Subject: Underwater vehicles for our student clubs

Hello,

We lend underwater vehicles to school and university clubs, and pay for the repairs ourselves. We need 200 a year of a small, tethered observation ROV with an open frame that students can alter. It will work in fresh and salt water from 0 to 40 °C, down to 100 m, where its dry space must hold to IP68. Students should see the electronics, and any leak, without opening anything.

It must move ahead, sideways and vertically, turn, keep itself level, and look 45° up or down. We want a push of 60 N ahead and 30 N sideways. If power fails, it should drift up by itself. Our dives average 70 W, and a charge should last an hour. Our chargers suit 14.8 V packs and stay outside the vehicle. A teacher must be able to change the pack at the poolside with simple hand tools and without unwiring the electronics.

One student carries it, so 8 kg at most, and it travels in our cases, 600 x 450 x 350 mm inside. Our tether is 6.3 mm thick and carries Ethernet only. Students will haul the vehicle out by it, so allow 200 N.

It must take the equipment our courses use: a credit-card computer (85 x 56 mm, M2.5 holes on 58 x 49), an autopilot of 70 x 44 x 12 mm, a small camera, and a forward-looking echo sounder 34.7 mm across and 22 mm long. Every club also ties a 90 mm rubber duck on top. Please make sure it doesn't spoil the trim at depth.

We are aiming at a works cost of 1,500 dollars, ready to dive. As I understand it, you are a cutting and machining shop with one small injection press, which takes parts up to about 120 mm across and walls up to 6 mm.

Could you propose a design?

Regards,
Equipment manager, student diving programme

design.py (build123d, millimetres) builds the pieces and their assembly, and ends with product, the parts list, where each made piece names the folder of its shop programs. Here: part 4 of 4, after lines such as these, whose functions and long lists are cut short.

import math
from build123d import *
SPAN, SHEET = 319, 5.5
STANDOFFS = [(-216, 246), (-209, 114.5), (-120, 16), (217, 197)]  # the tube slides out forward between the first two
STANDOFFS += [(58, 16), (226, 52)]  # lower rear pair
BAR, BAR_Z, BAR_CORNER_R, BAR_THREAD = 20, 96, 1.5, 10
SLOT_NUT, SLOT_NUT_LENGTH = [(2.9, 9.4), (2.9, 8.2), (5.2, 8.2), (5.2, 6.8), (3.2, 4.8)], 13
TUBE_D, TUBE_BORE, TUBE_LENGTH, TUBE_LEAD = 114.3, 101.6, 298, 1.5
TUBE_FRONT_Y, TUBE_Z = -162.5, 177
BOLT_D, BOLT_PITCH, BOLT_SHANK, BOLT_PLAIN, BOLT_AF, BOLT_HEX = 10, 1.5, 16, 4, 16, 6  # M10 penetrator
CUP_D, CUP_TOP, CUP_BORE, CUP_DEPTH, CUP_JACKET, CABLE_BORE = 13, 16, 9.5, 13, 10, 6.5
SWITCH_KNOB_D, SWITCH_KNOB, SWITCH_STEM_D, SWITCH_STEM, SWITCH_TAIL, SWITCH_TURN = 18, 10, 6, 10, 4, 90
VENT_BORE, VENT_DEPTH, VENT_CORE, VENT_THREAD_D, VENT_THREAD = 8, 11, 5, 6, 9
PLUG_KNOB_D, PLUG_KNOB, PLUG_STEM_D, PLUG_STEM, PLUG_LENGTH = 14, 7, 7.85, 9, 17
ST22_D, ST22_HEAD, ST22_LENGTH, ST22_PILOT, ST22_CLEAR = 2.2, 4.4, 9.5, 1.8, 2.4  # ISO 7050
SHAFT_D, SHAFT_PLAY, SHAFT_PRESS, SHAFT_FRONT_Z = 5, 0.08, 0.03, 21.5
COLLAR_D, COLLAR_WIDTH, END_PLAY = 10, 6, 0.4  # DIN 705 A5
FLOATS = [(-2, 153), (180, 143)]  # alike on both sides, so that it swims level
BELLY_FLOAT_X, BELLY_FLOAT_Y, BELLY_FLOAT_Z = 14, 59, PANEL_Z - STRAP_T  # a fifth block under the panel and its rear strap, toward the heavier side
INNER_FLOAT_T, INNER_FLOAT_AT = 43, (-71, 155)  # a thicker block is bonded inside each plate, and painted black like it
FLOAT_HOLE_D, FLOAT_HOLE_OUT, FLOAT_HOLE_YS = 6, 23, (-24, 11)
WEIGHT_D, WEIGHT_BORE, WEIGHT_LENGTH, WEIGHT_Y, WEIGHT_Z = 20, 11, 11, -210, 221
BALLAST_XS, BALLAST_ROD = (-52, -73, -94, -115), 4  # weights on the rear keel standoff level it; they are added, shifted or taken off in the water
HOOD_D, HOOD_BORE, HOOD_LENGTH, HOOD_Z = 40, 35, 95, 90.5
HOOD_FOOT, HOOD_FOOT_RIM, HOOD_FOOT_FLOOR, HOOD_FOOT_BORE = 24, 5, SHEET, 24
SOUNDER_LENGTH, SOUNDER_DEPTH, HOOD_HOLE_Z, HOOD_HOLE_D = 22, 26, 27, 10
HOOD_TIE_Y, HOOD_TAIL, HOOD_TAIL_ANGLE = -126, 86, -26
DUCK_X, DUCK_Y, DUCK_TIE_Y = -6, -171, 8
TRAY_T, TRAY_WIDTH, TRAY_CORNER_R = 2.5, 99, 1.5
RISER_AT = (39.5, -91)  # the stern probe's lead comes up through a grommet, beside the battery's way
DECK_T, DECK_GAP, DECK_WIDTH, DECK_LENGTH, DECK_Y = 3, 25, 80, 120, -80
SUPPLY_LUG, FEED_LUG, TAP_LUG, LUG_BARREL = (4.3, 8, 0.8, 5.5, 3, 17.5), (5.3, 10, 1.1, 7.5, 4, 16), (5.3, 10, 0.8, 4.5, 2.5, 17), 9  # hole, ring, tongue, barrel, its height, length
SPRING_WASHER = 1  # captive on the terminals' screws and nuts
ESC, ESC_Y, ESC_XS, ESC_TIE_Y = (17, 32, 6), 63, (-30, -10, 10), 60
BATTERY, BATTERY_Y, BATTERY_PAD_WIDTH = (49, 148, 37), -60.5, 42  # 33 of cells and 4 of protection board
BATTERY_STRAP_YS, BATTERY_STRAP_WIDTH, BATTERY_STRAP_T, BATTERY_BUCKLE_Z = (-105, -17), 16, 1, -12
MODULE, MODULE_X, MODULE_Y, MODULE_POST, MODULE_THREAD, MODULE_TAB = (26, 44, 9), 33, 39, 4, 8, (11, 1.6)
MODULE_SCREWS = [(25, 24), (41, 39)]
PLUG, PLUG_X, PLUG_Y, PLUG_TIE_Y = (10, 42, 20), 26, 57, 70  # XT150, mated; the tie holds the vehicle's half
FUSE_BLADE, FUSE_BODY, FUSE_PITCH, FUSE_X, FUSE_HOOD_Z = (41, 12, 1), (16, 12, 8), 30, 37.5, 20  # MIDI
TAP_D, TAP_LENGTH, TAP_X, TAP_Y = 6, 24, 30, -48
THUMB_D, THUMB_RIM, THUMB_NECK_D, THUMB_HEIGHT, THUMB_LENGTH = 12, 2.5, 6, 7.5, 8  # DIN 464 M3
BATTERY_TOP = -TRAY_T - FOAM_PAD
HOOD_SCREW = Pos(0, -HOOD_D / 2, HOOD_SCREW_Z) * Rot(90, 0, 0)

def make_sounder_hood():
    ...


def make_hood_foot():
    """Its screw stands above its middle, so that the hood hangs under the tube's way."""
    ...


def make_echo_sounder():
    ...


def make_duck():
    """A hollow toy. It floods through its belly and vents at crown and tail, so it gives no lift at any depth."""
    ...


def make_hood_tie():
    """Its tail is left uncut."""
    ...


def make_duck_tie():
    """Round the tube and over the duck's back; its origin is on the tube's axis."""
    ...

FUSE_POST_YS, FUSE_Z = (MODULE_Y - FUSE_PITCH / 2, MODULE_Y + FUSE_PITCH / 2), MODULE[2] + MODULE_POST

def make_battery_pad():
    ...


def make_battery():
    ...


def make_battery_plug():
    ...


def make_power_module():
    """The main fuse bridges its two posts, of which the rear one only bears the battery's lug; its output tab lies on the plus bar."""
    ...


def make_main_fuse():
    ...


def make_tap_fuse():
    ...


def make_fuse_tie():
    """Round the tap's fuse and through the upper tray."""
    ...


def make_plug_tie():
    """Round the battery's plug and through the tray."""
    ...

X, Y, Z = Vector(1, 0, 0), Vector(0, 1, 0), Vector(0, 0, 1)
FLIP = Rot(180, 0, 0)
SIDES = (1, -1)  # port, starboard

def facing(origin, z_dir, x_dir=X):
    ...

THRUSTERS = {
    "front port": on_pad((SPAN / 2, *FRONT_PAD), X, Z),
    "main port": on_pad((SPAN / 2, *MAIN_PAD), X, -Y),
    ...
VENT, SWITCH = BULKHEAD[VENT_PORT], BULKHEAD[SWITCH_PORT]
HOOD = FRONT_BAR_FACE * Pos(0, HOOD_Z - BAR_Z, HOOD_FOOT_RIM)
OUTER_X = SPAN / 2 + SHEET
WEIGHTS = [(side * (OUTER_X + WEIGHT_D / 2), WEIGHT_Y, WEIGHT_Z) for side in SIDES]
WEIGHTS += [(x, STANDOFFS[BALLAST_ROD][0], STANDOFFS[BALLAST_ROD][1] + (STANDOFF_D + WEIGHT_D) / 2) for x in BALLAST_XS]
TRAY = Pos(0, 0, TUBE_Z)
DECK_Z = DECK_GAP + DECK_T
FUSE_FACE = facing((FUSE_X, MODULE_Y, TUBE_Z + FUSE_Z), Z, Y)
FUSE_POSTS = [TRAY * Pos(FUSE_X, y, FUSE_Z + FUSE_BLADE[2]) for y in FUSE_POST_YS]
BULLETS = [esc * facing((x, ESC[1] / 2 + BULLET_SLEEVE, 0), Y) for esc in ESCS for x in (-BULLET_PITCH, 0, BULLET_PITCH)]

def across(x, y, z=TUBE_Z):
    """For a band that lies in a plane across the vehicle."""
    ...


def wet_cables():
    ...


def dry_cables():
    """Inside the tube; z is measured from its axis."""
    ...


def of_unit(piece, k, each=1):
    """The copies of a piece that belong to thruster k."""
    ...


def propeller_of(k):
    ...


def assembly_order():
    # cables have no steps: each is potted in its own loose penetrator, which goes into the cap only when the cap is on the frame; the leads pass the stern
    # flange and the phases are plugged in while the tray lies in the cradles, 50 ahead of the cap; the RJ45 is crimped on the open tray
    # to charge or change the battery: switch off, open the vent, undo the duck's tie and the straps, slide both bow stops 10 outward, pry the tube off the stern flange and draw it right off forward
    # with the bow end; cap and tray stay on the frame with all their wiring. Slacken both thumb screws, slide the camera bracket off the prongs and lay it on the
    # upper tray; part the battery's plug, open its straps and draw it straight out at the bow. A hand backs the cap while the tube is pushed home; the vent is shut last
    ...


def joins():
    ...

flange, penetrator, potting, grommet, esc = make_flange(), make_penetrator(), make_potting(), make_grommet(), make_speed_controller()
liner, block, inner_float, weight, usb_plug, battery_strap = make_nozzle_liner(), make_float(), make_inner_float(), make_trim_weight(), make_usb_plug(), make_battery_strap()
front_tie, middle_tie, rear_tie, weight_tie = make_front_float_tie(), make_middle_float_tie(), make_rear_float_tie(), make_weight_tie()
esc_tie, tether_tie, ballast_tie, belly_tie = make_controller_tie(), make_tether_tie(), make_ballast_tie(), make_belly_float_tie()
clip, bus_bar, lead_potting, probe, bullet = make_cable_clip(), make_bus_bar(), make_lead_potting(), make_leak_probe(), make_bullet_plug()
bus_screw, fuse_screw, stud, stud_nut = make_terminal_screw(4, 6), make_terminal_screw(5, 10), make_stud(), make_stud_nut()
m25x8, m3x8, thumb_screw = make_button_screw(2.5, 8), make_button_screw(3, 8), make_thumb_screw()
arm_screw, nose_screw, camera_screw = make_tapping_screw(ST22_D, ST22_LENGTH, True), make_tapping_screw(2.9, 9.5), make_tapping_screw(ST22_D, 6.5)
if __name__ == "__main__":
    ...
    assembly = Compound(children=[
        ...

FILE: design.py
        *[place * bullet for place in BULLETS],  # Bullet plug
        *[across(x, ESC_TIE_Y) * esc_tie for x in ESC_XS],  # Controller tie
        TRAY * Pos(0, BATTERY_Y, BATTERY_TOP) * make_battery_pad(),  # Battery pad-1
        TRAY * Pos(0, BATTERY_Y, BATTERY_TOP) * make_battery(),  # Battery-1
        *[across(0, y) * battery_strap for y in BATTERY_STRAP_YS],  # Battery strap
        TRAY * Pos(PLUG_X, PLUG_Y, -TRAY_T) * make_battery_plug(),  # Battery plug-1
        across(PLUG_X, PLUG_TIE_Y) * make_plug_tie(),  # Plug tie-1
        TRAY * Pos(MODULE_X, MODULE_Y) * make_power_module(),  # Power module-1
        *[TRAY * Pos(x, y, -TRAY_T) * FLIP * m3x8 for x, y in MODULE_SCREWS],  # Module screw
        FUSE_FACE * make_main_fuse(),  # Main fuse-1
        *[place * Pos(0, 0, z) * fuse_screw for place, z in zip(FUSE_POSTS, (0, FEED_LUG[2]))],  # Fuse screw
        across(TAP_X, TAP_Y, TUBE_Z + DECK_Z + TAP_D / 2) * make_tap_fuse(),  # Tap fuse-1
        across(TAP_X, TAP_Y, TUBE_Z + DECK_GAP) * make_fuse_tie(),  # Fuse tie-1

        *[facing((side * OUTER_X, y, z), X * side, Y) * block for side in SIDES for y, z in FLOATS],  # Float
        facing((BELLY_FLOAT_X, BELLY_FLOAT_Y, BELLY_FLOAT_Z), -Z) * block,  # Float-5
        *[facing((side * SPAN / 2, *INNER_FLOAT_AT), -X * side, Y) * inner_float for side in SIDES],  # Inner float
        *[facing((BELLY_FLOAT_X + x, BELLY_FLOAT_Y, BELLY_FLOAT_Z), X, Y) * belly_tie for x in FLOAT_HOLE_YS],  # Belly float tie
        *[facing((side * OUTER_X, FLOATS[0][0] + y, 0), -Y * side, X * side) * front_tie for side in SIDES for y in FLOAT_HOLE_YS],  # Front float tie
        *[facing((side * OUTER_X, FLOATS[1][0] + FLOAT_HOLE_YS[0], 0), -Y * side, X * side) * middle_tie for side in SIDES],  # Middle float tie
        *[facing((side * OUTER_X, FLOATS[1][0] + FLOAT_HOLE_YS[1], 0), -Y * side, X * side) * rear_tie for side in SIDES],  # Rear float tie
        *[across(*place) * weight for place in WEIGHTS],  # Trim weight
        *[facing((x, *STANDOFFS[BALLAST_ROD]), X, Y) * ballast_tie for x in BALLAST_XS],  # Ballast tie
        *[facing((side * OUTER_X, 0, WEIGHT_Z), Z * side, X * side) * weight_tie for side in SIDES],  # Weight tie
        HOOD * Pos(0, 0, -HOOD_FOOT_RIM) * make_hood_foot(),  # Hood foot-1
        HOOD * make_sounder_hood(),  # Sounder hood-1
        HOOD * HOOD_SCREW * nose_screw,  # Hood screw-1
        HOOD * Pos(0.5 - (HOOD_D + HOOD_BORE) / 4, 0, HOOD_HOLE_Z) * Rot(0, 90, 0) * grommet,  # Grommet-1
        TRAY * Pos(*RISER_AT, -TRAY_T / 2) * grommet,  # Grommet-2
        HOOD * Pos(0, 0, HOOD_LENGTH - SOUNDER_DEPTH) * make_echo_sounder(),  # Echo sounder-1
        across(0, HOOD_TIE_Y, HOOD_Z) * Rot(0, 0, HOOD_TAIL_ANGLE) * make_hood_tie(),  # Hood tie-1
        Pos(DUCK_X, DUCK_Y, TUBE_Z + TUBE_D / 2) * make_duck(),  # Duck-1
        across(0, DUCK_Y + DUCK_TIE_Y) * make_duck_tie(),  # Duck tie-1
    ])

    def made(folder, material, finish):
        return {"folder": folder, "material": material, "finish": finish}

    def bought(name, material, finish, grams, **more):
        return {"bought": name, "material": material, "finish": finish, "grams": grams, **more}

    def stainless(name):
        return {"bought": name, "material": "stainless steel 316", "finish": "stainless steel"}

    def thread(male, d, pitch, z0, z1, x=0, y=0):
        return {"male": male, "d": d, "pitch": pitch, "from": [x, y, z0], "to": [x, y, z1]}

    def flanged(d, pitch, length, grams):
        return bought(f"flanged button screw ISO 7380-2 M{d} x {length}, A4, nylon patch", "stainless steel 316", "stainless steel", grams, threads=[thread(True, d, pitch, 0, -length)])

    def terminal(d, pitch, length, grams):
        return bought(f"button screw M{d} x {length} with captive spring washer, A4", "stainless steel 316", "stainless steel", grams, threads=[thread(True, d, pitch, 0, SPRING_WASHER - length)])

    def tie(length, kind=""):
        return bought(f"{kind}cable tie {length} x 3.6, UV black", "PA6", "black plastic", length / 200, flexible=True)

    MOTOR = "frameless brushless outrunner motor 2814, 490 Kv, 16 V 25 A 350 W, sensorless, epoxy-coated for flooded use"
    BULKHEAD_SWITCH = "rotary on-off switch 26 V 5 A with detent, sealed to 30 bar, in an M10 bulkhead bolt"
    ALUMINIUM, ACETAL, BLACK, ANODISED = "aluminium 6061-T6", "acetal (POM)", "black plastic", "#16181b metal"
    product = {
        "name": "Six-thruster underwater ROV",
        "yearly": 200,
        "pieces": {
            "Side plate": made("side_plate", "PC", BLACK),
            "Frame standoff": made("frame_standoff", ALUMINIUM, ANODISED),
            "Slotted bar": made("slotted_bar", "aluminium 6063-T6", ANODISED),
            "Centre panel": made("centre_panel", "PC", "#6fb7dd plastic"),
            "Cradle": made("cradle", ACETAL, BLACK),
            "Rear mount": made("rear_mount", ACETAL, BLACK),
            "Tether thimble": made("tether_thimble", ACETAL, BLACK),
            "Tube": made("tube", "acrylic", "clear"),
            "Flange": made("flange", ALUMINIUM, ANODISED),
            "Dome": made("dome", "acrylic", "clear"),
            "Dome ring": made("dome_ring", ALUMINIUM, ANODISED),
            "Bow stop": made("bow_stop", ACETAL, BLACK),
            "Rear cap": made("rear_cap", ALUMINIUM, ANODISED),
            "Penetrator": {**made("penetrator", ALUMINIUM, "#a8201c metal"), "threads": [thread(True, BOLT_D, BOLT_PITCH, -BOLT_PLAIN, -BOLT_SHANK)]},
            "Vent bolt": {**made("vent_bolt", ALUMINIUM, "#a8201c metal"), "threads": [thread(True, BOLT_D, BOLT_PITCH, -BOLT_PLAIN, -BOLT_SHANK), thread(False, VENT_THREAD_D, 1, CUP_TOP - VENT_DEPTH, CUP_TOP - VENT_DEPTH - VENT_THREAD)]},
            "Vent plug": {**made("vent_plug", ALUMINIUM, "#a8201c metal"), "threads": [thread(True, VENT_THREAD_D, 1, -PLUG_STEM - 1.5, -PLUG_LENGTH)]},
            "Nozzle": made("nozzle", "PC", BLACK),
            "Nozzle liner": made("nozzle_liner", "PC", BLACK),
            "Motor base": made("motor_base", "PC", BLACK),
            "Nose cone": made("nose_cone", "PC", BLACK),
            "Tail cone": made("tail_cone", "PC", BLACK),
            "Propeller": made("propeller", "PC", "#3f7fd0 plastic"),
            "Counter propeller": made("counter_propeller", "PC", "#3f7fd0 plastic"),
            "Rotor base": made("rotor_base", ALUMINIUM, ANODISED),
            "Shaft": made("shaft", "stainless steel 316", "stainless steel"),
            "Main tray": made("main_tray", "aluminium 5052-H32", ANODISED),
            "Upper tray": made("upper_tray", ACETAL, BLACK),
            "Tray leg": made("tray_leg", ACETAL, BLACK),
            "Bus bar": made("bus_bar", "copper", "tin"),
            "Bus base": made("bus_base", "PA12", BLACK),
            "Bus shelf": made("bus_shelf", "PA12", BLACK),
            "Bus cover": made("bus_cover", "PA12", BLACK),
            "Camera bracket": made("camera_bracket", "PA12", BLACK),
            "Power board": made("power_board", "FR4", "green"),
            "Float": made("float", "foam", "#1f6fd0 plastic"),  # the subsea grade of 200 kg/m3 named above
            "Inner float": made("inner_float", "foam", "black paint"),
            "Trim weight": made("trim_weight", "stainless steel 316", "stainless steel"),
            "Sounder hood": made("sounder_hood", "PVC", "grey plastic"),
            "Hood foot": made("hood_foot", "PVC", "grey plastic"),

            "Stator": bought(MOTOR, "electrical steel M270-35A", "black plastic", 58),
            "Magnet ring": bought(MOTOR, "stainless steel 430", "black paint", 39),
            "Sleeve bearing": bought("flanged plastic sleeve bearing 5 x 7 x 5", ACETAL, "white plastic", 0.3),
            "Shaft collar": bought("shaft collar DIN 705 A5, A4", "stainless steel 316", "stainless steel", 2.6, threads=[{"male": False, "d": 3, "pitch": 0.5, "from": [SHAFT_D / 2, 0, 0], "to": [COLLAR_D / 2, 0, 0]}]),
            "Battery": bought("lithium polymer battery 4S 14.8 V 5 Ah 30C with 150 A protection board, thermistor and balance lead", "PVC", "#30343c plastic", 570),
            "Battery plug": bought("XT150 plug and socket, two poles, keyed, 150 A", "PA6", "red plastic", 20),
            "Main fuse": bought("MIDI bolt-down fuse 150 A 32 V", "copper", "tin", 7),
            "Power module": bought("solid-state battery switch 150 A 26 V with current sensor, remote switch input, posts for a MIDI fuse and M5 output tab", "PA6-GF30", BLACK, 40, threads=[
                *[thread(False, 3, 0.5, 0, MODULE_THREAD - 1, x - MODULE_X, y - MODULE_Y) for x, y in MODULE_SCREWS],
                *[thread(False, 5, 0.8, FUSE_Z, FUSE_Z - MODULE_THREAD - 1.5, FUSE_X - MODULE_X, y - MODULE_Y) for y in FUSE_POST_YS]]),
            "Switch body": bought(BULKHEAD_SWITCH, ALUMINIUM, "#a8201c metal", 10, threads=[thread(True, BOLT_D, BOLT_PITCH, -BOLT_PLAIN, -BOLT_SHANK)]),
            "Switch knob": bought(BULKHEAD_SWITCH, ALUMINIUM, "#a8201c metal", 4),
            "Tap fuse": bought("in-line fuse 3 A 32 V in an insulating sleeve", "PA6", BLACK, 2),
            "Supply lug": bought("insulated ring lug DIN 46237 4-2.5, tinned", "copper", "blue plastic", 0.9),
            "Feed lug": bought("ring lug DIN 46234 5-10, tinned, with shrink sleeve", "copper", "tin", 2.4),
            "Tap lug": bought("insulated ring lug DIN 46237 5-1, tinned", "copper", "red plastic", 0.8),
            "Bullet plug": bought("bullet plug 3.5 mm 40 A, gold-plated, with shrink sleeve", "brass C360", BLACK, 0.7),
            "Header plug": bought("crimp socket housing 1 x 3, 2.54 pitch, 3 A a contact", "PA6", BLACK, 0.4),
            "Speed controller": bought("sensorless brushless motor speed controller 30 A 17 V, reversing", "FR4", "#2458b0 plastic", 12),
            "Computer": bought("single-board computer 85 x 56, 5 V 2 A, Ethernet and USB", "FR4", "green", 45),
            "Autopilot": bought("8-bit autopilot 5 V 0.2 A with gyroscope, accelerometer, current input and 8 pulse outputs", "ABS", "dark grey plastic", 32),
            "Compass": bought("three-axis compass board 5 V 0.01 A, I2C", "FR4", "green", 1.5),
            "Camera": bought("USB board camera 5 V 0.2 A with M12 lens", "FR4", BLACK, 15),
            "Depth sensor": bought("pressure sensor 30 bar, I2C, in an M10 bulkhead bolt", ALUMINIUM, "#a8201c metal", 12, threads=[thread(True, BOLT_D, BOLT_PITCH, -BOLT_PLAIN, -BOLT_SHANK)]),
            "Echo sounder": bought("potted echo sounder 5 V 0.1 A, serial", "ABS", "dark grey plastic", 35),
            "Leak probe": bought("leak probe, two bare pads, with a screw hole", "FR4", "white plastic", 0.5),
            "Ethernet plug": bought("RJ45 plug with boot", "PC", "grey plastic", 3),
            "USB plug": bought("USB A plug, moulded on its lead", "PVC", BLACK, 5),
            "Foam pad": bought("self-adhesive damping foam 1.5 mm", "foam", "grey plastic", 1),
            "Battery pad": bought("self-adhesive damping foam 1.5 mm, cut to the battery", "foam", "grey plastic", 2),
            "Duck": bought("rubber duck 90 mm", "rubber", "#f2dc2c rubber", 45),
            "Potting": bought("marine epoxy resin", "epoxy", "dark grey plastic", 1.2),
            "Lead potting": bought("marine epoxy resin", "epoxy", "dark grey plastic", 1.9),
            "Edge strip": bought("rubber U edge trim for 5.5 mm sheet, cut to length", "rubber EPDM", "black rubber", 3),
            "Notch lining": bought("rubber U edge trim for 2.5 mm sheet, cut to length", "rubber EPDM", "black rubber", 0.5),
            "Tube strap": bought("hook-and-loop cinch strap 38 x 600 with buckle", "fabric", "black fabric", 21, flexible=True),
            "Battery strap": bought("hook-and-loop cinch strap 16 x 300 with buckle", "fabric", "black fabric", 5, flexible=True),
            "Front float tie": tie(300), "Middle float tie": tie(300), "Rear float tie": tie(300), "Belly float tie": tie(250), "Duck tie": tie(500, "releasable "), "Hood tie": tie(250),
            "Autopilot tie": tie(200), "Weight tie": tie(150), "Controller tie": tie(150), "Plug tie": tie(150, "releasable "), "Fuse tie": tie(100), "Tether tie": tie(100), "Pair tie": tie(100), "Ballast tie": tie(100),
            "Stern tie": bought("cable tie 100 x 3.6, natural", "PA6", "white plastic", 0.5, flexible=True),
            "Cable clip": bought("cable clip for 6.3 mm cable, for the slot of a 20 series bar", "PA6", BLACK, 0.7),
            "Grommet": bought("grommet 7 x 10 x 13 for a 2.5 mm wall", "rubber EPDM", "black rubber", 0.4),

            # on polycarbonate the flanged screws are only drawn to 0.2 N m (M3), 0.4 (M4) and 1 (M5), 12 MPa at most under the head; the patch locks them
            "Thruster screw": flanged(3, 0.5, 10, 0.75),
            "Standoff screw": flanged(4, 0.7, 10, 1.4),
            "Leg screw": flanged(5, 0.8, 35, 5.6),
            "Bar screw": flanged(5, 0.8, 12, 2.5),
            "Slot screw": flanged(5, 0.8, 10, 2.3),

            "Slot nut": bought("slot nut M5 with sprung ball for 20 series bar, A4", "stainless steel 316", "stainless steel", 2.9, threads=[thread(False, 5, 0.8, SLOT_NUT[0][1] - BAR / 2, SLOT_NUT[-1][1] - BAR / 2)]),
            "Cap spacer": bought("round spacer 15 x 5.3 x 25, anodised", ALUMINIUM, ANODISED, 10.4),
            "Cap screw": stainless("ISO4762 M3x16"),
            "Stern screw": stainless("ISO4762 M3x12"),
            "Bulkhead nut": {"bought": "ISO4035 M10", "material": ALUMINIUM, "finish": "#a8201c metal"},
            "Propeller screw": stainless("ISO7380 M3x8 nylon patch"),
            "Set screw": stainless("ISO4026 M3x3 nylon patch"),  # liquid thread lock would crack the polycarbonate
            "Hood screw": stainless("TAPPING 2.9x9.5"),
            "Nose screw": stainless("TAPPING 2.9x9.5"),
            "Arm screw": bought("countersunk tapping screw ISO 7050 ST2.2 x 9.5, A4", "stainless steel 316", "stainless steel", 0.25, threads=[thread(True, ST22_D, -0.8, -ST22_D / 2, -ST22_LENGTH)]),
            "Pad insert": {"bought": "INSERT M3x5"},
            "Tray insert": {"bought": "INSERT M2.5x3"},
            "Tray standoff": bought("hexagon standoff M3 x 25, female", ALUMINIUM, "aluminium", 1.4, threads=[thread(False, 3, 0.5, 0, DECK_GAP)]),
            "Tray screw": stainless("ISO7380 M3x8 nylon patch"),
            "Ear screw": stainless("ISO7380 M3x8 nylon patch"),
            "Module screw": stainless("ISO7380 M3x8 nylon patch"),
            "Fuse screw": terminal(5, 0.8, 10, 2.4),  # 3 N m
            "Bus screw": terminal(4, 0.7, 6, 1.2),  # 1.2 N m
            "Feed stud": stainless("STUD M5x12"),
            "Stud nut": bought("nut M5 with captive conical spring washer, A4", "stainless steel 316", "stainless steel", 1.7, threads=[thread(False, 5, 0.8, SPRING_WASHER, SPRING_WASHER + 4)]),  # 3 N m
            "Cover screw": stainless("ISO4762 M3x30 nylon patch"),
            # the patch keeps a slackened thumb screw in its insert; with the tube on, the bow flange keeps the bracket on the prongs
            "Bracket screw": bought("knurled thumb screw DIN 464 M3 x 8, A4, blackened, nylon patch", "stainless steel 316", "blackened steel", 3.8, threads=[thread(True, 3, 0.5, 0, -THUMB_LENGTH)]),
            "Bracket insert": {"bought": "INSERT M3x5"},
            "Board screw": stainless("ISO7380 M2.5x8"),
            "Board spacer": bought("nylon spacer 5 x 2.7 x 4", "PA6", "white plastic", 0.1),
            "Camera screw": stainless("TAPPING 2.2x6.5"),
            "Probe screw": stainless("ISO7380 M2.5x8 nylon patch"),
            "Probe nut": stainless("ISO4032 M2.5"),
            "Bore O-ring": {"bought": "ORING 96x3.5", "material": "rubber NBR"},
            "Face O-ring": {"bought": "ORING 93x2", "material": "rubber NBR"},
            "Port O-ring": {"bought": "ORING 10x1.5", "material": "rubber NBR"},
            "Plug O-ring": {"bought": "ORING 5.5x1.5", "material": "rubber NBR"},
        },
        "bodies": {"frame": ["Slotted bar-1"], "switch knob": ["Switch knob-1"], **{f"{name} rotor": [propeller_of(k), *of_unit("Propeller screw", k, 2), *[f"{piece}-{k + 1}" for piece in ("Rotor base", "Magnet ring", "Shaft", "Shaft collar", "Set screw")]] for k, name in enumerate(THRUSTERS)}},
        "joins": joins(),
        "joints": [{"name": f"{name} propeller", "type": "hinge", "on": "frame", "moves": f"{name} rotor", "at": list(unit.position), "axis": list(Plane(unit).z_dir)} for name, unit in THRUSTERS.items()]
        + [{"name": "main switch", "type": "hinge", "on": "frame", "moves": "switch knob", "at": list(SWITCH.position), "axis": list(Y), "range": [-SWITCH_TURN, 0], "holds_by": ["Switch body-1", "Switch knob-1"]}],
        "drives": [{"joint": f"{name} propeller", "by": [f"Stator-{n}", f"Magnet ring-{n}"], "rated": 0.35, "peak": 0.5, "speed": 3800 * 6} for n, name in enumerate(THRUSTERS, 1)],
        "balances": True,
        # Rail 14.8 V, 150 A: 4S 5 Ah 30C battery (150 A protection) > XT150 plug > 150 A fuse > power module (solid-state switch and
        #   current sensor), whose tab lies on the plus bar's M5 stud; minus runs from the plug to the minus bar's M5 stud; 8 AWG. The two
        #   copper bars of 48 mm2 lie in separate, covered rooms. Each of six 30 A controllers takes a 16 AWG pair from M4 terminals of its
        #   own, and feeds its stator (22 A peak at 14.8 V) by three 16 AWG phases through bullet plugs, a penetrator and a three-core
        #   cable. All six flat out take 132 A, which the rail bears; from the module's sensor the autopilot counts the charge, and
        #   throttles back to 60 A after ten seconds. Rotors are sensed by their back voltage.
        # Rail 5 V, 3 A: 3 A fuse at the plus stud > power board (2 A fuse, red lamp) > computer (2 A; 5 V to pins 2 and 4, ground to
        #   pin 6), whose USB feeds camera (0.2 A) and autopilot (0.2 A, and 0.1 A for its sensors).
        # Autopilot: six pulse leads to the controllers; compass and depth sensor on I2C and echo sounder on a serial port, each fed
        #   through its four-core lead; current from the power module; battery voltage and leak signal from the power board, which
        #   reads the two leak probes in parallel and lights a yellow lamp.
        # Tether: Ethernet only, to the computer. Stop: the switch in the rear cap opens the power module, which cuts both rails; under
        #   way the pilot disarms it from the surface, and a lost link sets all pulses to neutral. There are no brakes or fans: controllers
        #   and module lie on the aluminium tray, and some 17 W leave through it, the flanges, the cap and the tube's wall at about 1 K/W.
        # Leads end at the mouths of their lugs and plugs; the signal leads' small plug housings are left undrawn
        "cables": wet_cables() + dry_cables(),
        "order": assembly_order(),
        "show": [
            {"move": {"front port propeller": -720, "front starboard propeller": 720, "rear propeller": -720}, "seconds": 1.5, "steady": True},
            {"move": {"main port propeller": 720, "main starboard propeller": -720}, "seconds": 1.5, "steady": True},
            {"move": {"main port propeller": 1080, "main starboard propeller": -360}, "seconds": 0.8, "steady": True},
            {"move": {"strafing propeller": 720, "front port propeller": -900, "front starboard propeller": 540}, "seconds": 1.2, "steady": True},
            {"move": {"front port propeller": -180, "front starboard propeller": -180, "rear propeller": 0, "main port propeller": 1800, "main starboard propeller": -1080}, "seconds": 1.5, "steady": True},
            {"move": {"main switch": -SWITCH_TURN}, "seconds": 0.5}],
        "spec": {"grams": 6650, "depth_m": 100, "ip": 68, "volts": 14.8, "watts": 70, "run_hours": 1, "use": "vehicle, wet", "celsius": [0, 40],  # mass ready to dive, and mean draw, are estimates
                 "loads": [{"on": "Tether thimble-1", "newtons": 200, "way": [0, 1, 0]}]},  # twice the main thrusters' pull, three times its weight
    }
